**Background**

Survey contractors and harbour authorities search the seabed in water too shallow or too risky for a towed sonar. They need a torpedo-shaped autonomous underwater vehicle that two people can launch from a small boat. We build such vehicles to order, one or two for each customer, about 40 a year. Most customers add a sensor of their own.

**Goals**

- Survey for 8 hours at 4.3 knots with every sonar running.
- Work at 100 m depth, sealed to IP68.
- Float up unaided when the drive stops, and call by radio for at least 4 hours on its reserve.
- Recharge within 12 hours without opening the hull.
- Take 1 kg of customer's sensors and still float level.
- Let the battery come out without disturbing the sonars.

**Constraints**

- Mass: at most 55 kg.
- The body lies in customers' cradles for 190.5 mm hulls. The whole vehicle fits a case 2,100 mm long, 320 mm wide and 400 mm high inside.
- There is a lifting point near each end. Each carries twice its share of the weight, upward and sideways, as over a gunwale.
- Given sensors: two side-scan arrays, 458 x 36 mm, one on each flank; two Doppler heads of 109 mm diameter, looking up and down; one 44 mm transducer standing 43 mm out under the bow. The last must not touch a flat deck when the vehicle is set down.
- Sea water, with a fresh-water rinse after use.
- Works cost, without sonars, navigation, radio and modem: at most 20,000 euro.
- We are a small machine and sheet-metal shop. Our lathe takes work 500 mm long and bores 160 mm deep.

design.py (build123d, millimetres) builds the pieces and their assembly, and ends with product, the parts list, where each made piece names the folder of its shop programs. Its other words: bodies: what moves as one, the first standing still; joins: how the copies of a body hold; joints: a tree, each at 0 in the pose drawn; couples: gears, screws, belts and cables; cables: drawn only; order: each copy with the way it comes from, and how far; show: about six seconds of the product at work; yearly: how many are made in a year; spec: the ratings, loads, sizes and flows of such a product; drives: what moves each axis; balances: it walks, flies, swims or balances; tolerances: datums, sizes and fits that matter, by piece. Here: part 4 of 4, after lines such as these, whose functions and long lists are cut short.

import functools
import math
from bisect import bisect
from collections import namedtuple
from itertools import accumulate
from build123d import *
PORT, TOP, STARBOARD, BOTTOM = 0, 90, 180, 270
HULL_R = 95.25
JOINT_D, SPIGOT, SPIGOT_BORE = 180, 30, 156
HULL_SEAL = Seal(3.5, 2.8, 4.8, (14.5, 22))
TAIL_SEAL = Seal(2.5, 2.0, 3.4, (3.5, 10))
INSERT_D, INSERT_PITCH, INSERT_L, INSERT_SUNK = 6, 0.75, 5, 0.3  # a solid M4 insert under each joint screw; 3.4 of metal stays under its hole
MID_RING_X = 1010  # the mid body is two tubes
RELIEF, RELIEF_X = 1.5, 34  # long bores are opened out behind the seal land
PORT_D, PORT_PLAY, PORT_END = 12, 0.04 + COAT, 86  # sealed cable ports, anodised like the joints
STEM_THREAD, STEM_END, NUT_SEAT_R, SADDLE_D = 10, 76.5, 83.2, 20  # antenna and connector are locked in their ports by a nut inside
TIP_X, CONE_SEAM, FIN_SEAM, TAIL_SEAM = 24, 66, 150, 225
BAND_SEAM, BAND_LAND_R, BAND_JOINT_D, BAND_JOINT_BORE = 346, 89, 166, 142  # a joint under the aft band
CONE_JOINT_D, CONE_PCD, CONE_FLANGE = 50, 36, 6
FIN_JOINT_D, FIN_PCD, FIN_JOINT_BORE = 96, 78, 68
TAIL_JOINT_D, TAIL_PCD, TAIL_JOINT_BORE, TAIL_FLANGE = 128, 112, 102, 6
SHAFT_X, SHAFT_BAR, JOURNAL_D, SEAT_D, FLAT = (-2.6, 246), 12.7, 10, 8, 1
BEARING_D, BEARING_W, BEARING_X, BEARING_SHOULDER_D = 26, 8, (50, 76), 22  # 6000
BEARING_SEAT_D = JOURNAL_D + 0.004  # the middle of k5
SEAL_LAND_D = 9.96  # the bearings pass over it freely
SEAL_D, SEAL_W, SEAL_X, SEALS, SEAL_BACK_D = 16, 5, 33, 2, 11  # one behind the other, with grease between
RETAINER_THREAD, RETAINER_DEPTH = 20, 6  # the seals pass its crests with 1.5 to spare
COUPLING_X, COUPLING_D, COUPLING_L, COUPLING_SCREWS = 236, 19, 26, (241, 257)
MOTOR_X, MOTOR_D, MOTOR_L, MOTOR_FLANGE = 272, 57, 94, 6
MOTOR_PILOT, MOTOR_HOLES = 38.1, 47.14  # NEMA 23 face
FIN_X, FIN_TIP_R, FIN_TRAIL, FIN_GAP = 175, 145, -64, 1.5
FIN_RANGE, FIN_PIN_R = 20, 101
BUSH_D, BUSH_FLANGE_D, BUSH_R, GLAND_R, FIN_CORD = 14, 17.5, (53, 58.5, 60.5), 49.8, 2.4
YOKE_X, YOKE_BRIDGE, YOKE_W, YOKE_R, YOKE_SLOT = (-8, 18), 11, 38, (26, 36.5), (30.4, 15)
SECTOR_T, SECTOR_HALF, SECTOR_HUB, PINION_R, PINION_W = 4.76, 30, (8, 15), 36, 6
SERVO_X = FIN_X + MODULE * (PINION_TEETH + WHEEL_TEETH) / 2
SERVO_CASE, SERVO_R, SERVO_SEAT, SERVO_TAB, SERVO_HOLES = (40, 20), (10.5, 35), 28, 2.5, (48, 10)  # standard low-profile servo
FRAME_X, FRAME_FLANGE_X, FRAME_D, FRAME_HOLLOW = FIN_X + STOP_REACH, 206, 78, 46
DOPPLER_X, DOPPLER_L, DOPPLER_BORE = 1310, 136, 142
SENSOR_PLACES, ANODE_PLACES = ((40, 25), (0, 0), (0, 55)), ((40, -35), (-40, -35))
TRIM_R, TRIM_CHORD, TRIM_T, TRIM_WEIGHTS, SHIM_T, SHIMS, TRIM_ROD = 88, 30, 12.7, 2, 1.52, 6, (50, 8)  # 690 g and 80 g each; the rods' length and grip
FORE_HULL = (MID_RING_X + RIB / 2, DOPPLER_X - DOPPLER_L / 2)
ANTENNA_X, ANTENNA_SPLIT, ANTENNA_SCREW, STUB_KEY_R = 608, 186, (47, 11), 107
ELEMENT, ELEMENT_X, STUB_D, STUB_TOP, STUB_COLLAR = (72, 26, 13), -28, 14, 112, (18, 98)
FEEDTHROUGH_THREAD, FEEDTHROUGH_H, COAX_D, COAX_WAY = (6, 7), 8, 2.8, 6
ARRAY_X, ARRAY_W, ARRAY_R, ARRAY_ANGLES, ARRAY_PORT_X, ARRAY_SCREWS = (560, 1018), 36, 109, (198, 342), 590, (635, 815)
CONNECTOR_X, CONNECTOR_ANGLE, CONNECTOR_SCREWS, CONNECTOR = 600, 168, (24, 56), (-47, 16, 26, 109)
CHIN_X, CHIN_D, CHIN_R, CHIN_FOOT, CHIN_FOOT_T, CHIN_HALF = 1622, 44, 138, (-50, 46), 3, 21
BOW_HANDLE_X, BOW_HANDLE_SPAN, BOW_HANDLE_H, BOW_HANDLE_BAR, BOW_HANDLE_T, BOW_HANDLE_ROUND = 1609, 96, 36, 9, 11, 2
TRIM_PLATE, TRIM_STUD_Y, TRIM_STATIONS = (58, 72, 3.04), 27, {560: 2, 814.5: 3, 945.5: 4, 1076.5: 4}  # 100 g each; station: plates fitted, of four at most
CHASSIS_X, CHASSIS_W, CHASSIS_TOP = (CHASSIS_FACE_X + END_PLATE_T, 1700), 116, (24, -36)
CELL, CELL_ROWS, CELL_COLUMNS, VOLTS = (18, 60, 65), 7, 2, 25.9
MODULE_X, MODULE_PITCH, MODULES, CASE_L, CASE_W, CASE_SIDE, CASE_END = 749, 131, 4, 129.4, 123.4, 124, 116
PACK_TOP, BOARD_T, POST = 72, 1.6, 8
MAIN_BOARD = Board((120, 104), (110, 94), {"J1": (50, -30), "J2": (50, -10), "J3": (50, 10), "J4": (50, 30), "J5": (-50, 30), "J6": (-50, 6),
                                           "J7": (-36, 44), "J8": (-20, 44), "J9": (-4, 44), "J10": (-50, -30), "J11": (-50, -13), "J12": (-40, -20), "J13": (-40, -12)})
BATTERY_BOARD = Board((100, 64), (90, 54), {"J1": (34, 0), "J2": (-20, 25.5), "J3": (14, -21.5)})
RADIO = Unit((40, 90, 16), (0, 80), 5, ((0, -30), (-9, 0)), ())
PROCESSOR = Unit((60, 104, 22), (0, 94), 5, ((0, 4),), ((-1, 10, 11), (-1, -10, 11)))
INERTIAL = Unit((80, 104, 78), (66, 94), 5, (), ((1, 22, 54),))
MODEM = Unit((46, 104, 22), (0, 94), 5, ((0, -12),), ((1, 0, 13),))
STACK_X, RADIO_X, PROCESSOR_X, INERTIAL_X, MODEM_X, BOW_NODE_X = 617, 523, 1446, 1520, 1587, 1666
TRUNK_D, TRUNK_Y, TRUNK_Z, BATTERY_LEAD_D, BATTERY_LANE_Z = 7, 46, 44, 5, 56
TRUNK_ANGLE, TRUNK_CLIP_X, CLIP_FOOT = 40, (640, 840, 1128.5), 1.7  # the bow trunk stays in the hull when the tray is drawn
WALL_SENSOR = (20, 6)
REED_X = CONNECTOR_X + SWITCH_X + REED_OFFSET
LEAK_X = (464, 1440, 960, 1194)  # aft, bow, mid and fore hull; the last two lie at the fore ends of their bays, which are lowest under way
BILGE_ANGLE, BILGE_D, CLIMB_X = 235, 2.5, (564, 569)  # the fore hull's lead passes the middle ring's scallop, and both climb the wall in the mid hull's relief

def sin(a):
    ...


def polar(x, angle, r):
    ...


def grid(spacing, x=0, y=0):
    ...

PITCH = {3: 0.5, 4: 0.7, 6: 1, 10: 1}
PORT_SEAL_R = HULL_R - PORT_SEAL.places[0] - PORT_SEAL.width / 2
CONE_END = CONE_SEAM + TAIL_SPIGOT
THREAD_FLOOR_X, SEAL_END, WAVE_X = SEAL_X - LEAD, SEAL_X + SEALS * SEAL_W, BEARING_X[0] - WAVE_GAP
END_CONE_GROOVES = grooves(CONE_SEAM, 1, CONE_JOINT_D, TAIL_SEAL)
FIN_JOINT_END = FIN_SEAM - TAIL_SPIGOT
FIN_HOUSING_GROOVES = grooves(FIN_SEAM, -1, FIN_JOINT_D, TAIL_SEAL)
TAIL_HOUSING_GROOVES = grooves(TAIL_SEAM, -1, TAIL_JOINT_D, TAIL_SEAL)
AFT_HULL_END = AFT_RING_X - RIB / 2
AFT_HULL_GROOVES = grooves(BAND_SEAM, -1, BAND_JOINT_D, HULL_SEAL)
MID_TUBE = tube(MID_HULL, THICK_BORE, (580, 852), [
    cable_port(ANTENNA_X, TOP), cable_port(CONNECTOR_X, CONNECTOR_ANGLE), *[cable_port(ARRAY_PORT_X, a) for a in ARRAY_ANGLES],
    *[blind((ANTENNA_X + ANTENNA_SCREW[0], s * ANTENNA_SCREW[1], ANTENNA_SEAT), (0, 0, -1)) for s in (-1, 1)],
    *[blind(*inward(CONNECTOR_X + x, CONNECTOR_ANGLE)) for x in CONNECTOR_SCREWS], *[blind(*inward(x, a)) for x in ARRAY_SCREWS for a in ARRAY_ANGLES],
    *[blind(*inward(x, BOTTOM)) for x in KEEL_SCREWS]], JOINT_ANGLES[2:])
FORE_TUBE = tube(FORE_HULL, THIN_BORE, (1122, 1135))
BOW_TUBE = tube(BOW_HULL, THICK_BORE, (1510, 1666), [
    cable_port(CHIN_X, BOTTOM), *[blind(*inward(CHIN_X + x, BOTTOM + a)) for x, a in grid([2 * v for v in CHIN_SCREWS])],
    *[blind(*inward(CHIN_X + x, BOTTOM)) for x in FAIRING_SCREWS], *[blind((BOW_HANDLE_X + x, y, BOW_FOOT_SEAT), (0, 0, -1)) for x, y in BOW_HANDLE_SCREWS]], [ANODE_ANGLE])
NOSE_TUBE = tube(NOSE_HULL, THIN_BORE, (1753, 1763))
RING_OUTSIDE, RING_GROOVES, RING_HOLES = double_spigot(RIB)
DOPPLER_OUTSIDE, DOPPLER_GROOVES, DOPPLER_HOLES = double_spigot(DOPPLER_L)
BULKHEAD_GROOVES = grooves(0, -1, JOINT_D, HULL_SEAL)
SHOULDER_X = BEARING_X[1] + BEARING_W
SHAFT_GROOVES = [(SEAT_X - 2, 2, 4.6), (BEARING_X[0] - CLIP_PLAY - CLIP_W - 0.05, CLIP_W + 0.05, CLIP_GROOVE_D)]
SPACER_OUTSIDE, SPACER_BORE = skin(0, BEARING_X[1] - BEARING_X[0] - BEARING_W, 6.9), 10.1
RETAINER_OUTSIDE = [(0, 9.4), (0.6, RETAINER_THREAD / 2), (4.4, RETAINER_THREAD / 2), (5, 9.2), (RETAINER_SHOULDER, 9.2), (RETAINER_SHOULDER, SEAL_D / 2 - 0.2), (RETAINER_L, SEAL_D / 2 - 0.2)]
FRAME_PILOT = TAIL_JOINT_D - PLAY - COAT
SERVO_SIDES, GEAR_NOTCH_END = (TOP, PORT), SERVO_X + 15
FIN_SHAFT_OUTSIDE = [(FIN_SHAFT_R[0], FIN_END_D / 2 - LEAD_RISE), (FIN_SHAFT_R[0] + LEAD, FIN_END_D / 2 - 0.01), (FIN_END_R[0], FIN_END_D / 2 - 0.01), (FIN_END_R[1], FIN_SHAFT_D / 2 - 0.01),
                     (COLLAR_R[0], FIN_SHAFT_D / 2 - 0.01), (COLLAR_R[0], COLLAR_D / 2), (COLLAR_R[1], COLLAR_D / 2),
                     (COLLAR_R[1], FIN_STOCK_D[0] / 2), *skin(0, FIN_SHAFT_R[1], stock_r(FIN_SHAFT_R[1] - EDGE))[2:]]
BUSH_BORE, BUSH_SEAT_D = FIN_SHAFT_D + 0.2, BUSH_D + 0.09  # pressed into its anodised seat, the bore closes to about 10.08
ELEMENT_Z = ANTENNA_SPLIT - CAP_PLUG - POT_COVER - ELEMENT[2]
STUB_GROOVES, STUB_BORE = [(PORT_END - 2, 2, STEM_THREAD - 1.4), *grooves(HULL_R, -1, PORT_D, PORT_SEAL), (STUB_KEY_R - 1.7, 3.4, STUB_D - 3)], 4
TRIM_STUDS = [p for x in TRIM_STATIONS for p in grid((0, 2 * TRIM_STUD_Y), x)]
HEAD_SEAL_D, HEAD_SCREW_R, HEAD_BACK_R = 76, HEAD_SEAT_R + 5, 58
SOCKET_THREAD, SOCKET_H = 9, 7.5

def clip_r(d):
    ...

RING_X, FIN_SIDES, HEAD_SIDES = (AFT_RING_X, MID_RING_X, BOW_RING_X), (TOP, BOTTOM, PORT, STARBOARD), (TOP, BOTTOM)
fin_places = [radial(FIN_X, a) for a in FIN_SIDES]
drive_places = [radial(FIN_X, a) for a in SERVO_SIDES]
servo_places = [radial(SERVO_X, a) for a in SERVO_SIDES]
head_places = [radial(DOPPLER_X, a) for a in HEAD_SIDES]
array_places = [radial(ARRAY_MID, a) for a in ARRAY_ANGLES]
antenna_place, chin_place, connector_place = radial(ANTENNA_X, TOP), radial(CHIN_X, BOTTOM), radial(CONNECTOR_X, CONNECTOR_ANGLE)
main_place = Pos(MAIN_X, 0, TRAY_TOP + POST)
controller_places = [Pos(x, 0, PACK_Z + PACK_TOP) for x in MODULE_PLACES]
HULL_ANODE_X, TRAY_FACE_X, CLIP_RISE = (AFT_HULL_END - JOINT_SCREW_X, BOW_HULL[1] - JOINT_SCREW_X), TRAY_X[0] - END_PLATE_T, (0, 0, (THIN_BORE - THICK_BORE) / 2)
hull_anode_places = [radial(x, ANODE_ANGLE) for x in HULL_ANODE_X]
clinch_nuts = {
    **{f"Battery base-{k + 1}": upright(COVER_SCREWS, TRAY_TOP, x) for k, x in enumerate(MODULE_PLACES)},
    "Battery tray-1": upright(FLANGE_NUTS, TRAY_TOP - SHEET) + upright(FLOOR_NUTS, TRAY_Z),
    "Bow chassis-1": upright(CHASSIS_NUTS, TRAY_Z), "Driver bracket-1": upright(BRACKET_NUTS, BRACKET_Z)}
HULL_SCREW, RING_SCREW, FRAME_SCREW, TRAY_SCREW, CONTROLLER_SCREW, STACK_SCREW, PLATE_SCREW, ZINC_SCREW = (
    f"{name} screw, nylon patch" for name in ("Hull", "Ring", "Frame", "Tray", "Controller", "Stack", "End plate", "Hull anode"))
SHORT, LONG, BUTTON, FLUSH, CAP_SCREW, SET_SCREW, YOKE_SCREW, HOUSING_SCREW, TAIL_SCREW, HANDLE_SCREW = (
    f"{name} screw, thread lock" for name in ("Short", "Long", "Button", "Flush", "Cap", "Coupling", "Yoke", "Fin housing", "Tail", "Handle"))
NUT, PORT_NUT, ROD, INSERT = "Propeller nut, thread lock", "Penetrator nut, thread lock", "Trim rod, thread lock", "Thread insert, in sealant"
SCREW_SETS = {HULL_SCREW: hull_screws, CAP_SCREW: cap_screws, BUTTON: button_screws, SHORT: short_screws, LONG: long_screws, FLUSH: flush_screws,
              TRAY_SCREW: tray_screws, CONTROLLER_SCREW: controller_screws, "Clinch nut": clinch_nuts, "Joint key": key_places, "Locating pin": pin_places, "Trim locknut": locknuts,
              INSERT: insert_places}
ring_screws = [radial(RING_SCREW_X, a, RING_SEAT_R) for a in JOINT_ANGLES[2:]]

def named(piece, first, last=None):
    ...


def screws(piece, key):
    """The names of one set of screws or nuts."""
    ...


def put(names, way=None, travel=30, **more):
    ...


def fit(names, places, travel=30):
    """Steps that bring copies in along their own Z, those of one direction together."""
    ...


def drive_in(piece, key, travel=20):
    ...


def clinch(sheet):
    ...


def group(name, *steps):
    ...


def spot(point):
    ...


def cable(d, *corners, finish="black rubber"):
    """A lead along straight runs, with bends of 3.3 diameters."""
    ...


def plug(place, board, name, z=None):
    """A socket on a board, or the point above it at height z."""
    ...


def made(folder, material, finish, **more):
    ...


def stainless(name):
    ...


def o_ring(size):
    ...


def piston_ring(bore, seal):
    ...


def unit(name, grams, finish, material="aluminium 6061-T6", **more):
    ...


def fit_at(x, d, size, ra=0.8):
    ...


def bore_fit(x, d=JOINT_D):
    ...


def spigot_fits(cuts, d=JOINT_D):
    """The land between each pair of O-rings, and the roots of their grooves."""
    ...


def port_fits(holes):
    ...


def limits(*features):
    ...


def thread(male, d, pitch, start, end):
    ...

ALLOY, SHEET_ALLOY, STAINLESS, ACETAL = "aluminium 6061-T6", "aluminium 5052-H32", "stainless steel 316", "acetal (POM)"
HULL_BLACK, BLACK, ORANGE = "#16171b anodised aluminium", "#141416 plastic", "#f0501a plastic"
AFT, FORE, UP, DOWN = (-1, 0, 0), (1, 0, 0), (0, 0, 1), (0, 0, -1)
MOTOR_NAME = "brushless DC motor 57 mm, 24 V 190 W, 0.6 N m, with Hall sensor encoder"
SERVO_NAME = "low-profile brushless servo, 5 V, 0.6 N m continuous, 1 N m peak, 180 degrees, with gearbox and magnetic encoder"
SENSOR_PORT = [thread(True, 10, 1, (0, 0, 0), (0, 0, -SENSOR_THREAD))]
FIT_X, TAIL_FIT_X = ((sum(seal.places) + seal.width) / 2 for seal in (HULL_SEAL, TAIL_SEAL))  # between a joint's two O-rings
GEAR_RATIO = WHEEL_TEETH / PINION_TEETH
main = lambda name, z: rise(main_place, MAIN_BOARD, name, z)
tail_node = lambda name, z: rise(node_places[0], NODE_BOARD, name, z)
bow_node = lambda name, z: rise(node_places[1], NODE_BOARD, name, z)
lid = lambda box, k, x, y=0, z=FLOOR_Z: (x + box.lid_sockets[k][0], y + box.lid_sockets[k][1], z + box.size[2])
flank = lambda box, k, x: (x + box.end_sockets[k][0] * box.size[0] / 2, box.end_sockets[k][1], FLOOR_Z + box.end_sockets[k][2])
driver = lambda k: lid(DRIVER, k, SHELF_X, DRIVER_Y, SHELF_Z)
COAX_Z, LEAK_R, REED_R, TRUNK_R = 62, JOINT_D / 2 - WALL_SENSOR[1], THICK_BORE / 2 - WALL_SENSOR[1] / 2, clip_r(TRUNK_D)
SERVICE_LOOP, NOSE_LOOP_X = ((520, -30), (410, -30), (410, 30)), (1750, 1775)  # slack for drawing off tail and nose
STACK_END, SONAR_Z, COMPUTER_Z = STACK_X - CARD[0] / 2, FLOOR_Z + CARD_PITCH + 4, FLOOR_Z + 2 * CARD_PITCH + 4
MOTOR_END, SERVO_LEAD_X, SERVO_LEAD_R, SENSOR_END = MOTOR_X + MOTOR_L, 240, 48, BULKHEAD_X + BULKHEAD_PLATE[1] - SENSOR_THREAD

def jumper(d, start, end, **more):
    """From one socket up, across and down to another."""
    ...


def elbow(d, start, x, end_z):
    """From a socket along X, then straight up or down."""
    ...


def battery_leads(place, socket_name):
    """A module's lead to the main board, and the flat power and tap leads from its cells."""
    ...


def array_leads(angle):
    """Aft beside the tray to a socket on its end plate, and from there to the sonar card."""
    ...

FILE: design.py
def leak_lead(start, turn_x, under_z, probe_x, probe_r=LEAK_R):
    """Over the end of its shelf, and back under it to the lowest line of the hull."""
    _, y, z = start[1]
    return cable(2.5, *start, (turn_x, y, z), (turn_x, y, under_z), (probe_x, 0, under_z), (probe_x, 0, -probe_r))


def bilge_lead(k, name, high):
    """From a probe under the batteries: aft beside the trim plates, up the starboard wall outside the tray's runner, and across to the main board."""
    x, angle, lane_r = LEAK_X[2 + k] - WALL_SENSOR[0] / 2, BILGE_ANGLE + (0.9, -0.9)[k], clip_r(2 * BILGE_D)
    floor_r, wall_r = LEAK_R + RELIEF + WALL_SENSOR[1] / 2, JOINT_D / 2 - 0.5
    wall = [polar(CLIMB_X[k], a, wall_r) for a in (213, 191, 169, STARBOARD - math.degrees(math.asin(high / wall_r)))]
    return cable(BILGE_D, polar(x, BOTTOM, floor_r), polar(x - 6, BOTTOM, floor_r), polar(x - 24, 252, floor_r), polar(x - 50, angle, lane_r), polar(CLIMB_X[k], angle, lane_r),
                 *wall, *main(name, high)[::-1])


def nose_lead(start, across_y, y, z):
    """Folded once across the nose, so that the bulkhead can be drawn off."""
    (near, far), high = NOSE_LOOP_X, start[1][2]
    return cable(3, *start, (near, across_y, high), (near, -across_y, high), (far, -across_y, high), (far, y, z), (SENSOR_END, y, z))


def stack_lead(name, high, x, y, z):
    """From the main board over the deck's aft edge, and back to a card."""
    start = main(name, high)
    return cable(4, *start, (x, *start[1][1:]), (x, y, z), (STACK_END, y, z))


def bow_trunk():
    """From the main board's aft edge to the hull's wall, and through the Doppler housing."""
    wall = [polar(x, TRUNK_ANGLE, TRUNK_R + rise) for x, rise in ((TRUNK_CLIP_X[0] - 35, 0), (MID_RING_X + 50, 0), (TRUNK_CLIP_X[2] - 15, CLIP_RISE[2]), (TRUNK_CLIP_X[2] + 15, CLIP_RISE[2]))]
    return cable(TRUNK_D, *main("J6", wall[0][2]), *wall, (FORE_HULL[1], TRUNK_Y, TRUNK_Z), (MODEM_X, TRUNK_Y, TRUNK_Z), *bow_node("J1", TRUNK_Z)[::-1], finish="orange rubber")


def fin_pair(k):
    """The copies that turn with the rudder (0) or the elevator (1)."""
    both = lambda piece: named(piece, 2 * k + 1, 2 * k + 2)
    return [f"Yoke-{k + 1}", f"Sector-{k + 1}", *screws(FLUSH, f"sector {k}"), *both(YOKE_SCREW),
            *both("Fin shaft"), *both("Fin tang"), *both("Fin pin"), *(named("Fin", 2, 3) if k else ["Top fin-1", "Fin-1"])]


def keys(piece):
    return put(screws("Joint key", piece), (0, 1, 0), 8)


def locked(k, place):
    """A penetrator's washer and nut, which come in through the mid hull's aft mouth."""
    return [{"put": [f"{name}-{k}"], "path": [[round(v, 6) for v in Plane(place).z_dir * -14], [-130, 0, 0]]} for name in ("Saddle washer", PORT_NUT)]


def stuck(name, angle, aft):
    """Something that is stuck to a tube's bore."""
    return {"put": [name], "path": [[round(v, 6) for v in polar(0, angle, -12)], [-aft, 0, 0]]}


def sealed(name, piece, rings, way):
    return group(name, put(piece), put(rings, way, 40))


def ring_group(k):
    return group(f"ring {k}", put(f"Joint ring-{k}"), *drive_in(INSERT, f"Joint ring-{k}", 8),
                 put(named("Hull O-ring", 4 * k - 3, 4 * k - 2), AFT, 40), put(named("Hull O-ring", 4 * k - 1, 4 * k), FORE, 40), keys(f"Joint ring-{k}"))


FINS, TRIM_STUD_NAMES = ["Top fin-1", *named("Fin", 1, 3)], named("Trim stud", 1, len(TRIM_STUDS))
outward = lambda place: tuple(Plane(place).z_dir)

product = {
    "name": "Survey AUV, torpedo-shaped autonomous underwater vehicle",
    "yearly": 40,
    "pieces": {
        "Doppler housing": made("doppler_housing", ALLOY, HULL_BLACK),
        "End cone": made("end_cone", ALLOY, HULL_BLACK, threads=[thread(False, RETAINER_THREAD, 1, (TIP_X, 0, 0), (TIP_X + RETAINER_DEPTH, 0, 0))]),
        **{name: made(name.lower().replace(" ", "_"), ALLOY, HULL_BLACK) for name in (
            "Tail cone", "Fin housing", "Tail housing", "Aft hull", "Mid hull", "Fore hull", "Bow hull", "Nose hull", "Joint ring", "Nose bulkhead", "Bow handle", "Keel bar")},
        "Nose cap": made("nose_cap", ACETAL, BLACK),
        **{name: made(name.lower().replace(" ", "_"), "mild steel S235", "zinc steel") for name in ("Trim weight", "Trim shim", "Trim plate")},
        "Propeller": made("propeller", "PA12", BLACK),
        "Propeller shaft": made("propeller_shaft", STAINLESS, "stainless steel"),
        "Bearing spacer": made("bearing_spacer", STAINLESS, "stainless steel"),
        "Seal retainer": made("seal_retainer", ACETAL, BLACK, threads=[thread(True, RETAINER_THREAD, 1, (0, 0, 0), (RETAINER_OUTSIDE[3][0], 0, 0))]),
        "Drive frame": made("drive_frame", ALLOY, "aluminium"),
        "Top fin": made("fin", "PA12", ORANGE),
        "Fin": made("fin", "PA12", BLACK),
        "Fin shaft": made("fin_shaft", STAINLESS, "stainless steel"),
        "Fin tang": made("fin_tang", STAINLESS, "stainless steel"),
        "Fin bush": made("fin_bush", ACETAL, BLACK),
        "Yoke": made("yoke", ALLOY, "aluminium"),
        "Sector": made("sector", STAINLESS, "stainless steel"),
        "Pinion": made("pinion", "phosphor bronze", "bronze"),
        "Antenna mast": made("antenna_mast", "PA12", ORANGE),
        "Antenna cap": made("antenna_cap", "PA12", ORANGE),
        "Antenna stub": made("antenna_stub", STAINLESS, "stainless steel", threads=[thread(True, STEM_THREAD, 1, (STEM_END, 0, 0), (STUB_GROOVES[0][0], 0, 0))]),
        **{name: made(name.lower().replace(" ", "_"), "PA12", BLACK) for name in ("Saddle washer", "Switch key", "Tray runner")},
        "Connector fairing": made("connector_fairing", "PA12", BLACK),
        "Chin fairing": made("chin_fairing", "PA12", BLACK),
        **{name: made(name.lower().replace(" ", "_"), STAINLESS, "stainless steel") for name in ("Guard plate", "Guard hoop", "Guard rail")},
        **{name: made(name.lower().replace(" ", "_"), SHEET_ALLOY, "aluminium") for name in (
            "Aft handle", "Rear foot", "Front foot", "Battery tray", "Tray plate", "Battery base", "Battery cover", "Electronics deck", "Driver bracket", "Bow chassis", "Chassis plate")},
        "Handle grip": made("handle_grip", "PA12", BLACK),
        "Cable comb": made("cable_comb", "PA12", BLACK),
        "Stick clip": made("stick_clip", "PA12", BLACK, flexible=True),
        **{name: made(name.lower().replace(" ", "_"), "FR4", "green plastic") for name in ("Main board", "Node board", "Battery controller")},

        "Motor": unit(MOTOR_NAME, 850, "black paint"),
        "Motor rotor": unit(MOTOR_NAME, 300, "steel", "steel C45"),
        "Coupling": unit("stainless beam coupling 19 x 26, bores 8 and 8, 2 N m", 42, "stainless steel", STAINLESS,
                         threads=[thread(False, 4, 0.7, (x - COUPLING_X, 0, -COUPLING_D / 2), (x - COUPLING_X, 0, -SEAT_D / 2)) for x in COUPLING_SCREWS]),
        "Servo": unit(SERVO_NAME, 48, "black paint"),
        "Servo output": unit(SERVO_NAME, 8, "steel", "steel C45", threads=[thread(False, 3, 0.5, (0, 0, PINION_R + PINION_W - 0.3), (0, 0, PINION_R - 3))]),
        "Shaft seal": unit("spring-energised rotary shaft seal 10 x 16 x 5, polymer-filled PTFE for unhardened shafts, 35 bar at 1 m/s", 1.5, "#8a7a55 plastic", "PTFE"),
        "Wave washer": unit("stainless wave spring washer for a 6000 bearing, 22 x 25.6, free height 2.5, 45 N at 1.2", 0.3, "stainless steel", "stainless spring steel 301", flexible=True),
        "Fin washer": unit("PTFE thrust washer 10.4 x 16 x 1", 0.2, "white plastic", "PTFE"),
        **{name: unit("spring pin ISO 8752 3 x 10, stainless", 0.4, "stainless steel", STAINLESS) for name in ("Fin pin", "Mast pin", "Locating pin")},
        "Joint key": unit("spring pin ISO 8752 3 x 6, stainless", 0.2, "stainless steel", STAINLESS),
        INSERT: unit("solid thread insert M4 in M6 x 0.75, 5 long, stainless with a dry film against galling", 0.6, "stainless steel", STAINLESS,
                     threads=[thread(*kind, (0, 0, 0), (0, 0, -INSERT_L)) for kind in ((True, INSERT_D, INSERT_PITCH), (False, 4, PITCH[4]))]),
        "Antenna feedthrough": unit("glass-sealed coaxial feedthrough M6, 100 bar, with its face seal and an MMCX pigtail", 5, "stainless steel", STAINLESS,
                                    threads=[thread(True, FEEDTHROUGH_THREAD[0], 1, (0, 0, STUB_TOP), (0, 0, STUB_TOP - FEEDTHROUGH_THREAD[1]))]),
        "Antenna potting": unit("polyurethane potting resin, two-part", 24, "#c8a040 plastic", "PA6"),
        "Array socket": unit("keyed panel socket M10, 4 pins, with its lead", 9, "nickel", "brass C360", threads=[thread(True, 10, 1, (0, 0, 0), (0, 0, -SOCKET_THREAD))]),
        "Trunk clip": unit("self-adhesive cable clip for 7 mm", 0.5, "white plastic", "PA6"),
        "Probe lead clip": unit("self-adhesive cable clip for 5 mm", 0.4, "white plastic", "PA6"),
        "Antenna element": unit("GPS, Iridium and Wi-Fi antenna element", 45, "grey plastic", "ABS"),
        "Side-scan array": unit("side-scan sonar transducer array, 900 kHz, potted", 420, "#1c1d22 plastic", "PA6"),
        "Wet connector": unit("low-profile wet-mate bulkhead connector, M10 stem, 8 pins, 10 A, with dummy plug and loose leads", 76, "stainless steel", STAINLESS,
                              threads=[thread(True, STEM_THREAD, 1, (0, 0, PORT_END), (0, 0, STEM_END))]),
        "Doppler head": unit("four-beam Doppler log transducer head, 1200 kHz, potted", 430, "#f06a28 plastic", "PA6"),
        "Chin transducer": unit("acoustic transducer, 25 kHz, potted", 220, BLACK, "PA6"),
        "Rear band": unit("worm-drive band clamp 170 to 190 x 15.9, stainless", 48, "stainless steel", STAINLESS, flexible=True),
        "Front band": unit("worm-drive band clamp 180 to 200 x 15.9, stainless", 50, "stainless steel", STAINLESS, flexible=True),
        "Pink light stick": unit("chemical light stick, 6 inch, pink", 24, "#ff7f96 plastic", "PC"),
        "Green light stick": unit("chemical light stick, 6 inch, green", 24, "#dcf07a plastic", "PC"),
        "Depth sensor": unit("depth sensor, 30 bar, 1 cm resolution, RS-485, 5 V, M10", 45, "stainless steel", STAINLESS, threads=SENSOR_PORT),
        "Conductivity probe": unit("conductivity and temperature sensor with a short four-electrode cell, RS-485, 5 V, M10", 40, "stainless steel", STAINLESS, threads=SENSOR_PORT),
        "Relief valve": unit("pressure relief valve with vacuum port and vent, M10", 30, "stainless steel", STAINLESS, threads=SENSOR_PORT),
        "Anode": unit("zinc anode 30 x 10", 49, "zinc", "zinc"),
        "Hull anode": unit("zinc button anode 28, with a saddle foot", 39, "zinc", "zinc"),
        "Battery cell pack": unit("lithium-ion battery pack 7S2P, 14 prismatic cells, 25.9 V 9.65 Ah, 250 Wh, with thermistor", 2200, "#3b6fb5 plastic", "PC",
                                  threads=[thread(False, 3, 0.5, (x, y, PACK_TOP), (x, y, CELL[2] + 2)) for x, y in grid(BATTERY_BOARD.holes)]),
        "Sonar processor": unit("PC/104 side-scan sonar processor card, 9 to 36 V, 6 W", 110, "green plastic", "PC"),
        "Computer": unit("PC/104 computer card, 9 to 36 V, 5 W", 110, "green plastic", "PC"),
        "Radio": unit("GPS, Iridium and Wi-Fi transceiver with coaxial antenna socket, 9 to 32 V, 2 W", 80, "aluminium"),
        "Motor driver": unit("brushless motor driver, 10 to 50 V, 12 A, 25 A peak, RS-485", 150, "#2d4f8e paint"),
        "Doppler processor": unit("Doppler log processor, 20 to 50 V, 3 W", 200, "aluminium"),
        "Inertial unit": unit("inertial navigation unit with compass, 18 to 36 V, 12 W", 1000, "#c9a227 paint"),
        "Acoustic modem": unit("acoustic modem, 12 to 36 V, 2 W", 150, "aluminium"),
        "Grommet": unit("rubber grommet for a 12 mm hole", 0.4, "black rubber", "rubber EPDM"),
        "Battery grommet": unit("rubber grommet for a 22 mm hole", 0.7, "black rubber", "rubber EPDM"),
        "Leak probe": unit("leak sensor probe", 3, "white plastic", "ABS"),
        "Reed switch": unit("magnetic reed switch, normally open, 10 to 15 AT, closes at 1.5 mT", 3, BLACK, "ABS"),

        "Hull O-ring": piston_ring(170, HULL_SEAL), "Aft hull O-ring": piston_ring(156, HULL_SEAL), "Tail housing O-ring": piston_ring(120, TAIL_SEAL),
        "Fin housing O-ring": piston_ring(90, TAIL_SEAL), "End cone O-ring": piston_ring(45, TAIL_SEAL),
        "Port O-ring": o_ring("9.5x1.5"), "Fin O-ring": o_ring("10x2.4"), "Head O-ring": o_ring("77x2.5"), "Sensor O-ring": o_ring("12x1.5"),
        **{f"Bearing {name} ring": {"bought": "BEARING 6000", "material": "stainless steel 420"} for name in ("outer", "inner")},
        "Shaft clip": {"bought": "DIN6799 9"}, "Standoff": {"bought": "STANDOFF M3x8"}, "Clinch nut": {"bought": "CLINCH M3"}, "Trim stud": {"bought": "STUD M4x20"}, "Switch magnet": {"bought": "MAGNET 10x4"},
        "Thrust washer": stainless("ISO7089 M8"), "Propeller washer": stainless("ISO7089 M6"), "Pinion washer": stainless("ISO7089 M3"), NUT: stainless("DIN1587 M6"),
        SET_SCREW: stainless("ISO4026 M4x6"), PORT_NUT: stainless("ISO4035 M10x1"), ROD: stainless("ROD M4x50"), "Trim locknut": stainless("ISO10511 M4"),
        HULL_SCREW: stainless("ISO10642 M4x10"), FRAME_SCREW: stainless("ISO10642 M4x12"), CAP_SCREW: stainless("ISO4762 M4x12"), BUTTON: stainless("ISO7380 M4x10"),
        SHORT: stainless("ISO4762 M3x6"), LONG: stainless("ISO4762 M3x10"), FLUSH: stainless("ISO10642 M3x10"),
        CONTROLLER_SCREW: stainless("ISO4762 M3x6"), TRAY_SCREW: stainless("ISO4762 M3x8"), YOKE_SCREW: stainless("ISO4762 M4x16"),
        HOUSING_SCREW: stainless("ISO4762 M4x25"), TAIL_SCREW: stainless("ISO4762 M4x40"), RING_SCREW: stainless("ISO4762 M4x16"),
        "Anode screw": stainless("ISO4762 M4x16"), ZINC_SCREW: stainless("ISO4762 M4x16"), PLATE_SCREW: stainless("ISO4762 M4x12"),
        STACK_SCREW: stainless("ISO4762 M3x40"), HANDLE_SCREW: stainless("ISO4762 M4x12"),
    },
    "bodies": {
        "hull": ["Doppler housing-1"],
        "propeller": ["Propeller shaft-1", "Propeller-1", "Thrust washer-1", "Propeller washer-1", f"{NUT}-1", *named("Bearing inner ring", 1, 2), "Bearing spacer-1",
                      "Shaft clip-1", "Coupling-1", *named(SET_SCREW, 1, 2), "Motor rotor-1"],
        "rudder": fin_pair(0),
        "elevator": fin_pair(1),
        **{f"{name} pinion": [f"Servo output-{k + 1}", f"Pinion-{k + 1}", f"Pinion washer-{k + 1}", screws(SHORT, "pinions")[k]] for k, name in enumerate(("rudder", "elevator"))},
    },
    "joins": [
        *[[f"Bearing inner ring-{k}", "Propeller shaft-1", "press"] for k in (1, 2)],
        ["Shaft clip-1", "Propeller shaft-1", "snap"], *[[name, "End cone-1", "press"] for name in named("Shaft seal", 1, SEALS)],
        *[[name, owner, "press"] for piece in ("Joint key", "Locating pin") for owner in SCREW_SETS[piece] for name in screws(piece, owner)],  # the wet ones in sealant
        *[[f"Fin bush-{k}", "Fin housing-1", "press"] for k in range(1, 5)],
        *[[f"Fin pin-{k + 1}", other, "press"] for k in range(4) for other in (f"Fin shaft-{k + 1}", FINS[k])],
        *[[name, "Antenna mast-1", "glue"] for name in ("Antenna cap-1", "Antenna stub-1", "Antenna potting-1")], *[[name, "Antenna potting-1", "glue"] for name in ("Antenna element-1", "Antenna cap-1")],
        ["Mast pin-1", "Antenna mast-1", "press"],
        ["Switch magnet-1", "Switch key-1", "glue"], ["Switch key-1", "Connector fairing-1", "snap"],  # the magnet is sealed in epoxy
        ["Tray plate-1", "Battery tray-1", "weld"], ["Chassis plate-1", "Bow chassis-1", "weld"],  # TIG, in a fixture
        *[[name, "Battery tray-1", "glue"] for name in named("Tray runner", 1, 2)], *[[name, "Battery tray-1", "press"] for name in TRIM_STUD_NAMES],
        *[[f"Trunk clip-{k + 1}", name, "glue"] for k, name in enumerate(("Mid hull-1", "Mid hull-1", "Fore hull-1"))],
        ["Guard hoop-1", "Guard plate-1", "weld"], ["Guard rail-1", "Guard plate-1", "weld"], ["Guard rail-1", "Guard hoop-1", "weld"],  # TIG
        *[[f"Fin tang-{k}", f"Fin shaft-{k}", "weld"] for k in range(1, 5)],  # TIG
        ["Rear foot-1", "Aft handle-1", "weld"], ["Front foot-1", "Aft handle-1", "weld"],  # TIG, 4 mm, run round the three outer sides of each leg
        ["Rear band-1", "Rear foot-1", "clamp"], ["Rear band-1", "Tail housing-1", "clamp"], ["Front band-1", "Front foot-1", "clamp"], ["Front band-1", "Aft hull-1", "clamp"],
        *[[f"Stick clip-{k}", "Mid hull-1", "glue"] for k in (1, 2)],  # adhesive pads; the fore clip is stuck by its aft half only, and leaves the joint free
        ["Pink light stick-1", "Stick clip-1", "clamp"], ["Green light stick-1", "Stick clip-2", "clamp"],
        *[[f"Cable comb-{k}", f"Battery cover-{k}", "glue"] for k in range(1, MODULES + 1)],  # foam tape, drawn without its thickness
        *[[f"Battery cell pack-{k}", f"Battery base-{k}", "glue"] for k in range(1, MODULES + 1)],  # bedded in silicone, drawn without its thickness
        *[[name, sheet, "press"] for sheet in clinch_nuts for name in screws("Clinch nut", sheet)],
        *[[f"Leak probe-{k + 1}", f"{name} hull-1", "glue"] for k, name in enumerate(("Aft", "Bow", "Mid", "Fore"))],
        *[[name, "Mid hull-1", "glue"] for name in ("Reed switch-1", *named("Probe lead clip", 1, 2))],
        *[[name, sheet, "press"] for k, sheet in enumerate(("Electronics deck-1", "Driver bracket-1", "Bow chassis-1")) for name in named("Standoff", 4 * k + 1, 4 * k + 4)],
    ],

    "joints": [
        {"name": "propeller", "type": "hinge", "on": "hull", "moves": "propeller", "at": spot((BEARING_X[1], 0, 0)), "axis": [1, 0, 0]},
        {"name": "rudder", "type": "hinge", "on": "hull", "moves": "rudder", "at": spot((FIN_X, 0, 0)), "axis": [0, 0, 1], "range": [-FIN_RANGE, FIN_RANGE]},
        {"name": "elevator", "type": "hinge", "on": "hull", "moves": "elevator", "at": spot((FIN_X, 0, 0)), "axis": [0, 1, 0], "range": [-FIN_RANGE, FIN_RANGE]},
        {"name": "rudder pinion", "type": "hinge", "on": "hull", "moves": "rudder pinion", "at": spot((SERVO_X, 0, SERVO_R[1])), "axis": [0, 0, 1]},
        {"name": "elevator pinion", "type": "hinge", "on": "hull", "moves": "elevator pinion", "at": spot((SERVO_X, SERVO_R[1], 0)), "axis": [0, 1, 0]},
    ],
    "couples": [{"follows": f"{name} pinion", "drive": name, "ratio": -GEAR_RATIO, "between": [f"Pinion-{k + 1}", f"Sector-{k + 1}"]} for k, name in enumerate(("rudder", "elevator"))],
    "drives": [
        {"joint": "propeller", "by": ["Motor-1", "Motor rotor-1"], "rated": 0.6, "peak": 1.2, "speed": 9000, "brake": False},
        *[{"joint": name, "by": [f"Servo-{k + 1}", f"Servo output-{k + 1}"], "rated": 2, "peak": 3.4, "speed": 60, "brake": False} for k, name in enumerate(("rudder", "elevator"))],
    ],
    "balances": True,
    # Limits hold as machined. Anodised, each hull joint has 0.03 to 0.15 of play, and its O-rings are squeezed by 15 to 25 %.
    "tolerances": {
        "End cone": limits(fit_at(BEARING_X[0] + 4, BEARING_D, "H7"), bore_fit(SEAL_X + 3, SEAL_D), *spigot_fits(END_CONE_GROOVES, CONE_JOINT_D),
                           *[{"at": [x, 0, r], "place": 0.05} for x, r in ((WAVE_X, BEARING_D / 2 - 1), (CONE_END, BEARING_D / 2 + 2))]),
        "Tail cone": limits(bore_fit(CONE_SEAM + TAIL_FIT_X, CONE_JOINT_D), bore_fit(FIN_SEAM - TAIL_FIT_X, FIN_JOINT_D), *[{"at": [x, 0, r], "place": 0.05} for x, r in ((CONE_END, CONE_PCD / 2), (FIN_JOINT_END, FIN_PCD / 2))]),
        "Fin housing": limits(*spigot_fits(FIN_HOUSING_GROOVES, FIN_JOINT_D), bore_fit(TAIL_SEAM - TAIL_FIT_X, TAIL_JOINT_D),
                              *[{"at": list(polar(FIN_X + BUSH_D / 2, a, BUSH_R[0])), "size": "H7", "position": 0.05, "ra": 0.8} for a in FIN_SIDES]),
        "Tail housing": limits(*spigot_fits(TAIL_HOUSING_GROOVES, TAIL_JOINT_D), bore_fit(BAND_SEAM - FIT_X, BAND_JOINT_D)),
        "Fin shaft": limits(fit_at(BUSH_R[0], 2 * FIN_SHAFT_OUTSIDE[3][1], "js7", 0.4), fit_at(YOKE_R[1], 2 * FIN_SHAFT_OUTSIDE[2][1], "js7")),
        "Fin bush": limits(fit_at(BUSH_R[1] - 2, BUSH_SEAT_D, "js8", 1.6), fit_at(BUSH_R[1] - 2, BUSH_BORE, "H9")),
        "Drive frame": limits({**fit_at(FRAME_FLANGE_X - 3, FRAME_PILOT, "js7", 1.6), "at": list(polar(FRAME_FLANGE_X - 3, BOTTOM, FRAME_PILOT / 2))}, fit_at(MOTOR_X - 5, MOTOR_PILOT, "H8", 1.6)),
        "Propeller shaft": limits(fit_at(SEAL_X + 3, SEAL_LAND_D, "h6", 0.2), fit_at(BEARING_X[0] + 4, BEARING_SEAT_D, "js5", 0.4),
                                  *[{"at": [x, 0, r], "place": 0.04} for x, r in ((SHAFT_GROOVES[1][0], 4.7), (SHOULDER_X, 5.7))]),
        "Bearing spacer": limits(*[{"at": [x, 0, 5.8], "place": 0.03} for x in (0, SPACER_OUTSIDE[-1][0])]),
        **{name: limits(bore_fit(FIT_X), bore_fit(sizes.length - FIT_X), *port_fits(sizes.holes))
           for name, sizes in (("Mid hull", MID_TUBE), ("Fore hull", FORE_TUBE), ("Bow hull", BOW_TUBE), ("Nose hull", NOSE_TUBE))},
        **{name: limits(*spigot_fits(cuts)) for name, cuts in (("Joint ring", RING_GROOVES), ("Doppler housing", DOPPLER_GROOVES), ("Nose bulkhead", BULKHEAD_GROOVES))},
        "Aft hull": limits(*spigot_fits(AFT_HULL_GROOVES, BAND_JOINT_D), bore_fit(AFT_HULL_END - FIT_X)),
        "Antenna stub": limits(fit_at(HULL_R - 1, PORT_D - PORT_PLAY, "js8"), fit_at(PORT_SEAL_R, STUB_GROOVES[1][2], "js9", 1.6)),
    },
    # VBAT   25.9 V (21 to 29.4), 1 kWh: four modules, each behind its controller (cell, heat and short-circuit cut-out), a 10 A fuse and an ideal diode on the main board,
    #        so that none feeds another.
    # CHARGE 5 A from the wet connector (J10, whose contacts are housed after its leads are threaded) through a 10 A fuse and a 20 A diode for each module, 1.25 A each.
    # DRIVE  VBAT through Q1 and a 12 A fuse, 4.6 A at top speed, 9 A at peak torque: tail trunk (2 x 0.75 mm2 each way), tail node J2, motor driver,
    #        phase lead (3 x 1.5 mm2; 10 A at rated torque, 19 A at peak) and Hall lead to the motor. No brake and no fan: the hull cools both.
    # HOTEL  VBAT through Q3 and a 5 A fuse, 1.4 A: computer, sonar processor (arrays), tail node, and by the bow trunk the inertial unit and Doppler processor (heads).
    # BEACON VBAT through Q5 and a 2 A fuse, 0.2 A: the main board's processor, radio (antenna), and by the bow trunk the bow node and modem (chin transducer).
    #        Every lead on these three rails also carries the RS-485 pair.
    # 5 V    2 A for each port of a node, behind a 2 A fuse: the two servos with their encoders (tail J5, J6), the depth and conductivity sensors, which are read
    #        over RS-485 (bow J5, J6), and the leak probes of tail and bow (J7). The main board's processor reads the two probes of the battery bay itself (J12, J13).
    #        J5 (rudder, depth) is a JST PH and J6 (elevator, conductivity) a JST XH, so that neither lead fits the other's socket.
    # Stop   The magnet of the switch key closes the reed switch (J11), which turns on BEACON; only its processor can turn on HOTEL and DRIVE.
    #        With the key out, Q6 cuts DRIVE whatever the processor does. From launch until the conductivity probe is dry again, the processor holds BEACON on
    #        through Q7, whose capacitor bridges a reset: a vehicle that loses its key floats up and calls. On deck, with the key out, all goes off.
    # The hull's nine leads (both trunks, shore, reed, coax, arrays and two leak probes) unplug at the tray's aft end, within 90 mm of the first ring's mouth.
    "cables": [
        *[lead for place, name in zip(controller_places, ("J3", "J2", "J4", "J1")) for lead in battery_leads(place, name)],
        cable(TRUNK_D, *main("J5", TRUNK_Z), *[(x, y, TRUNK_Z) for x, y in SERVICE_LOOP], *tail_node("J1", TRUNK_Z)[::-1], finish="orange rubber"),
        jumper(6, tail_node("J2", 5), driver(0), finish="orange rubber"),
        *[elbow(d, (MOTOR_END, driver(k)[1], z), driver(k)[0], driver(k)[2]) for k, d, z in ((1, 6, 1), (2, 4, 14))],
        *[cable(3, polar(SERVO_LEAD_X, a, SERVO_R[1]), polar(SERVO_LEAD_X, a, SERVO_LEAD_R), polar(BAND_SEAM, a, SERVO_LEAD_R), *tail_node(name, SERVO_LEAD_R * sin(a))[::-1])
          for a, name in zip(SERVO_SIDES, ("J5", "J6"))],
        leak_lead(tail_node("J7", -20), 488, -72, LEAK_X[0]),
        stack_lead("J7", 21, 530, 0, COMPUTER_Z), stack_lead("J8", 28, 537, 0, SONAR_Z),
        cable(4, *main("J9", 35), (RADIO_X, MAIN_BOARD.plugs["J9"][1], 35), (*lid(RADIO, 0, RADIO_X)[:2], 20), lid(RADIO, 0, RADIO_X)),
        cable(COAX_D, (ANTENNA_X, 0, ELEMENT_Z), (ANTENNA_X, 0, STUB_TOP + FEEDTHROUGH_H)),
        jumper(COAX_D, [(ANTENNA_X, 0, z) for z in (STUB_TOP - FEEDTHROUGH_THREAD[1], COAX_Z)], lid(RADIO, 1, RADIO_X)),
        *[lead for a in ARRAY_ANGLES for lead in array_leads(a)],
        cable(2.5, *[polar(CONNECTOR_X, CONNECTOR_ANGLE, r) for r in (STEM_END, STEM_END - 8.5)], (plug(main_place, MAIN_BOARD, "J10")[0], -62, 26), *main("J10", 26)[::-1]),  # flat
        cable(2.5, *[polar(x, a, REED_R) for x, a in ((REED_X - WALL_SENSOR[0] / 2, CONNECTOR_ANGLE), (REED_X - 16, CONNECTOR_ANGLE), (CONNECTOR_X + 8, 153))],
              (plug(main_place, MAIN_BOARD, "J11")[0], -70, 36), *main("J11", 36)[::-1]),
        bilge_lead(0, "J12", 44), bilge_lead(1, "J13", 51),
        bow_trunk(),
        cable(5, *bow_node("J2", flank(INERTIAL, 0, INERTIAL_X)[2]), flank(INERTIAL, 0, INERTIAL_X)),
        jumper(4, bow_node("J3", 34), lid(PROCESSOR, 0, PROCESSOR_X)),
        jumper(4, bow_node("J4", -8), lid(MODEM, 0, MODEM_X)),
        elbow(3, flank(MODEM, 0, MODEM_X), CHIN_X, -PORT_END),
        *[elbow(4, flank(PROCESSOR, k, PROCESSOR_X), DOPPLER_X, z) for k, z in enumerate((HEAD_BACK_R, -HEAD_BACK_R))],
        nose_lead(bow_node("J5", 40), 40, *SENSOR_PLACES[0]), nose_lead(bow_node("J6", 10), -40, *SENSOR_PLACES[1]),
        leak_lead(bow_node("J7", -32), CHASSIS_X[1] + 7, -64, LEAK_X[1], LEAK_R + RELIEF),
    ],
    "order": [
        group("shaft", put("Propeller shaft-1"), put(["Bearing inner ring-2", "Bearing outer ring-2"], AFT, 90), put("Bearing spacer-1", AFT, 82),
              put(["Bearing inner ring-1", "Bearing outer ring-1"], AFT, 60), put("Shaft clip-1", DOWN, 20)),
        group("end cone", put("End cone-1"), put(named("End cone O-ring", 1, 2), FORE, 25), put("Wave washer-1", FORE, 40), put("@shaft", FORE, 90),
              *[put(name, AFT, 50) for name in named("Shaft seal", 1, SEALS)], put("Seal retainer-1", AFT, 40)),
        *[group(f"fin shaft {k}", put(f"Fin shaft-{k}"), put(f"Fin tang-{k}", AFT, 10)) for k in range(1, 5)],
        sealed("fin housing", "Fin housing-1", named("Fin housing O-ring", 1, 2), AFT),
        *[group(f"yoke {k}", put(f"Yoke-{k + 1}"), put(f"Sector-{k + 1}", outward(p), 10), *drive_in(FLUSH, f"sector {k}")) for k, p in enumerate(drive_places)],
        group("drive frame", put("Drive frame-1"), *[put([f"Servo-{k + 1}", f"Servo output-{k + 1}"], outward(p), 60) for k, p in enumerate(servo_places)], *drive_in(LONG, "servos"),
              *fit(named("Pinion", 1, 2), servo_places), *fit(named("Pinion washer", 1, 2), servo_places), *drive_in(SHORT, "pinions")),
        group("motor", put(["Motor-1", "Motor rotor-1"]), put("Coupling-1", AFT, 20), put(f"{SET_SCREW}-2", DOWN, 12)),
        sealed("tail housing", "Tail housing-1", named("Tail housing O-ring", 1, 2), AFT),
        group("driver shelf", put("Driver bracket-1"), clinch("Driver bracket-1"), put(named("Standoff", 5, 8), DOWN, 12), put("Node board-1", UP), *drive_in(SHORT, "tail node"),
              put("Motor driver-1", UP), *drive_in(LONG, "driver")),
        group("aft hull", put("Aft hull-1"), *drive_in(INSERT, "Aft hull-1", 8), put(named("Aft hull O-ring", 1, 2), AFT, 40), keys("Aft hull-1"), put("@driver shelf", FORE, 160), *drive_in(BUTTON, "bracket"),
              {"put": ["Leak probe-1"], "path": [[0, 0, 5], [70, 0, 0]]}),
        group("tail", put("Tail cone-1"), put("@end cone", AFT, 190), *drive_in(CAP_SCREW, "cone"),
              put("@fin housing", FORE, 120), put(named(HOUSING_SCREW, 1, 4), FORE, 100),
              put("@yoke 1", FORE, 100), put("@yoke 0", FORE, 100),
              *[step for piece in ("Fin O-ring", "Fin bush", "Fin washer") for step in fit(named(piece, 1, 4), fin_places, 20)],
              *[put(f"@fin shaft {k + 1}", outward(p), 45) for k, p in enumerate(fin_places)], put(named(YOKE_SCREW, 1, 4), FORE, 70),
              put("@drive frame", FORE, 60), put(named(FRAME_SCREW, 1, 2), FORE, 40),
              put("@motor", FORE, 45), *drive_in(CAP_SCREW, "motor", 110), put(f"{SET_SCREW}-1", DOWN, 40),
              put("@tail housing", FORE, 170), put(named(TAIL_SCREW, 1, 4), FORE, 170),
              put("@aft hull", FORE, 60), *drive_in(HULL_SCREW, "band"),
              *fit(FINS, fin_places, 65), *[put(f"Fin pin-{k + 1}", tuple(Plane(p).y_dir), 15) for k, p in enumerate(fin_places)],
              put("Thrust washer-1", AFT), put("Propeller-1", AFT), put("Propeller washer-1", AFT, 12), put(f"{NUT}-1", AFT, 12)),
        *[group(f"module {k}", put(f"Battery base-{k + 1}"), clinch(f"Battery base-{k + 1}"), put(f"Battery cell pack-{k + 1}", UP, 55),
                put(f"Battery controller-{k + 1}", UP, 10), *drive_in(CONTROLLER_SCREW, k),
                put(f"Battery cover-{k + 1}", UP, 40), *drive_in(SHORT, f"cover {k}"), put([f"Battery grommet-{k + 1}", f"Cable comb-{k + 1}"], UP, 10)) for k in range(MODULES)],
        group("deck", put("Electronics deck-1"), put(named("Standoff", 1, 4), DOWN, 12), put("Main board-1", UP), *drive_in(SHORT, "main board")),
        group("tray", put("Battery tray-1"), put("Tray plate-1", AFT, 10), clinch("Battery tray-1"), put(TRIM_STUD_NAMES, UP, 25), put(named("Tray runner", 1, 2), DOWN, 15),
              put("Sonar processor-1", UP, 55), put("Computer-1", UP, 55), put(named(STACK_SCREW, 1, 4), UP, 60),
              put("Radio-1", UP, 55), *drive_in(LONG, "radio", 55), put(named("Array socket", 1, 2), AFT, 15), put("@deck", UP), *drive_in(TRAY_SCREW, "deck"),
              *[put(f"@module {k}", UP, 95) for k in range(MODULES)], *drive_in(TRAY_SCREW, "modules"),
              *[put(name, DOWN, 20) for name in named("Trim plate", 1, sum(TRIM_STATIONS.values()))], *drive_in("Trim locknut", "tray")),
        group("bow chassis", put("Bow chassis-1"), put("Chassis plate-1", AFT, 10), clinch("Bow chassis-1"), *drive_in("Locating pin", "Bow chassis-1"), put("Grommet-1", UP, 10),
              put(named("Standoff", 9, 12), DOWN, 12), put("Node board-2", UP), *drive_in(SHORT, "bow node"),
              put(["Doppler processor-1", "Inertial unit-1", "Acoustic modem-1"], UP, 80), *drive_in(LONG, "bow units", 80)),
        *[ring_group(k) for k in (1, 2, 3)],
        group("fore hull", put("Fore hull-1"), stuck("Trunk clip-3", TRUNK_ANGLE, 130), stuck("Leak probe-4", BOTTOM, -65)),
        group("bow hull", put("Bow hull-1"), {"put": ["Leak probe-2"], "path": [[0, 0, 5], [-85, 0, 0]]}),
        group("bulkhead", put("Nose bulkhead-1"), *drive_in(INSERT, "Nose bulkhead-1", 8), put(named("Hull O-ring", 17, 18), AFT, 40), keys("Nose bulkhead-1"), put(named("Sensor O-ring", 1, 3), FORE),
              put(["Depth sensor-1", "Conductivity probe-1", "Relief valve-1"], FORE), put(named("Anode", 1, 2), FORE), put(named("Anode screw", 1, 2), FORE),
              put(named(ROD, 1, 2), AFT, 15), *[put(name, AFT, 45) for name in named("Trim weight", 1, TRIM_WEIGHTS) + named("Trim shim", 1, SHIMS)], *drive_in("Trim locknut", "nose")),
        group("stub", put("Antenna stub-1"), put("Antenna feedthrough-1", UP, 12), put("Port O-ring-1", DOWN, 20)),
        group("antenna", put("Antenna mast-1"), put("@stub", DOWN, 35), put("Mast pin-1", (0, -1, 0), 15), put("Antenna element-1", UP),
              put("Antenna potting-1", in_place="poured"), put("Antenna cap-1", UP)),
        sealed("connector", "Wet connector-1", ["Port O-ring-2"], tuple(-Plane(connector_place).z_dir)),
        sealed("chin transducer", "Chin transducer-1", ["Port O-ring-3"], UP),
        *[sealed(f"array {k}", f"Side-scan array-{k + 1}", [f"Port O-ring-{k + 4}"], tuple(-Plane(p).z_dir)) for k, p in enumerate(array_places)],
        group("switch key", put("Switch key-1"), put("Switch magnet-1", tuple(-Plane(connector_place).z_dir), 8)),
        group("mid hull", put("Mid hull-1"), stuck("Trunk clip-2", TRUNK_ANGLE, 340), stuck("Trunk clip-1", TRUNK_ANGLE, 140), stuck("Reed switch-1", CONNECTOR_ANGLE, 150),
              stuck("Probe lead clip-2", BILGE_ANGLE, 340), stuck("Probe lead clip-1", BILGE_ANGLE, 140), stuck("Leak probe-3", BOTTOM, -65),
              put("@antenna", UP), *drive_in(CAP_SCREW, "antenna", 100), *locked(1, antenna_place),
              put("@connector", outward(connector_place)), *locked(2, connector_place), put("Connector fairing-1", outward(connector_place)), *drive_in(CAP_SCREW, "connector")),
        group("guard", put("Guard plate-1"), put("Guard hoop-1", DOWN), put("Guard rail-1", DOWN)),
        group("aft handle", put("Aft handle-1"), put(["Rear foot-1", "Front foot-1"], DOWN), put(screws("Joint key", "Rear foot-1") + screws("Joint key", "Front foot-1"), DOWN, 12), put("Handle grip-1", UP), *drive_in(FLUSH, "grip")),

        put("Doppler housing-1"), *drive_in(INSERT, "Doppler housing-1", 8),
        put(named("Hull O-ring", 13, 14), AFT, 40), put(named("Hull O-ring", 15, 16), FORE, 40), keys("Doppler housing-1"), *drive_in("Locating pin", "Doppler housing-1", 25),
        *fit(named("Head O-ring", 1, 2), head_places), *fit(named("Doppler head", 1, 2), head_places, 45), *drive_in(CAP_SCREW, "heads", 30),
        put("@bow chassis", FORE), *drive_in(CAP_SCREW, "chassis"),
        put("@fore hull", AFT, 40), *drive_in(HULL_SCREW, "fore fore"), put("@ring 2", AFT, 40), *drive_in(HULL_SCREW, "fore aft"),
        put("@mid hull", AFT, 40), *drive_in(HULL_SCREW, "mid fore"), put("@ring 1", AFT, 40), *drive_in(HULL_SCREW, "mid aft"),
        put("@bow hull", FORE, 330), *drive_in(HULL_SCREW, "bow aft"), put("@ring 3", FORE, 40), *drive_in(HULL_SCREW, "bow fore"),
        *[put(f"@array {k}", outward(p)) for k, p in enumerate(array_places)], *drive_in(CAP_SCREW, "arrays"),
        put("Keel bar-1", DOWN), *drive_in(CAP_SCREW, "keel", 25), *fit(named(RING_SCREW, 1, 3), ring_screws, 35),
        put("@chin transducer", DOWN), put("@guard", DOWN, 50), *drive_in(BUTTON, "guard", 60), put("Chin fairing-1", AFT, 45), *drive_in(CAP_SCREW, "chin", 45),
        put("@tray", AFT, 740), put(named(PLATE_SCREW, 1, 4), AFT, 25), put("@tail", AFT, 40), *drive_in(HULL_SCREW, "tail"),
        put("Nose hull-1", FORE, 40), *drive_in(HULL_SCREW, "nose aft"), put("@bulkhead", FORE, 80), *drive_in(HULL_SCREW, "nose fore"),
        put("Nose cap-1", FORE, 75), *drive_in(HULL_SCREW, "cap"), *fit(named("Hull anode", 1, 2), hull_anode_places), *fit(named(ZINC_SCREW, 1, 2), hull_anode_places),
        put("@aft handle", UP), put(["Rear band-1", "Front band-1"], in_place="threaded"),
        put("Bow handle-1", UP), put(named(HANDLE_SCREW, 1, 4), UP, 45),
        put(named("Stick clip", 1, 2), UP), put(["Pink light stick-1", "Green light stick-1"], UP), put("@switch key", tuple(Plane(connector_place).y_dir), 45),
    ],
    "show": [
        {"move": {"propeller": 720}, "seconds": 1, "steady": True},
        {"move": {"propeller": 1800, "elevator": FIN_RANGE}, "seconds": 1, "steady": True},
        {"move": {"propeller": 2880, "elevator": -FIN_RANGE}, "seconds": 1, "steady": True},
        {"move": {"propeller": 3960, "elevator": 0, "rudder": FIN_RANGE}, "seconds": 1, "steady": True},
        {"move": {"propeller": 5040, "rudder": -FIN_RANGE}, "seconds": 1, "steady": True},
        {"move": {"propeller": 6120, "rudder": 0}, "seconds": 1, "steady": True},
    ],
    # The mass is an estimate: the 49.3 kg of sea water that this hull displaces, less half a kilogram. Cables and board parts are 0.45 kg of it.
    # 120 W and 8 hours hold at about 4.3 knots with all sensors on; 5 knots take 160 W.
    "spec": {"size": [1894, 290, 347], "grams": 48750, "depth_m": 100, "volts": VOLTS, "watts": 120, "run_hours": 8, "ip": 68, "use": "underwater, sea water",
             # Twice the bow handle's share of the weight, from above and from the side, as over a gunwale.
             "loads": [{"on": "Bow handle-1", "newtons": 480, "way": way, "at": spot((BOW_HANDLE_X, 0, HULL_R + BOW_HANDLE_H - BOW_HANDLE_BAR / 2))} for way in ([0, 0, 1], [0, 1, 0])]},
}
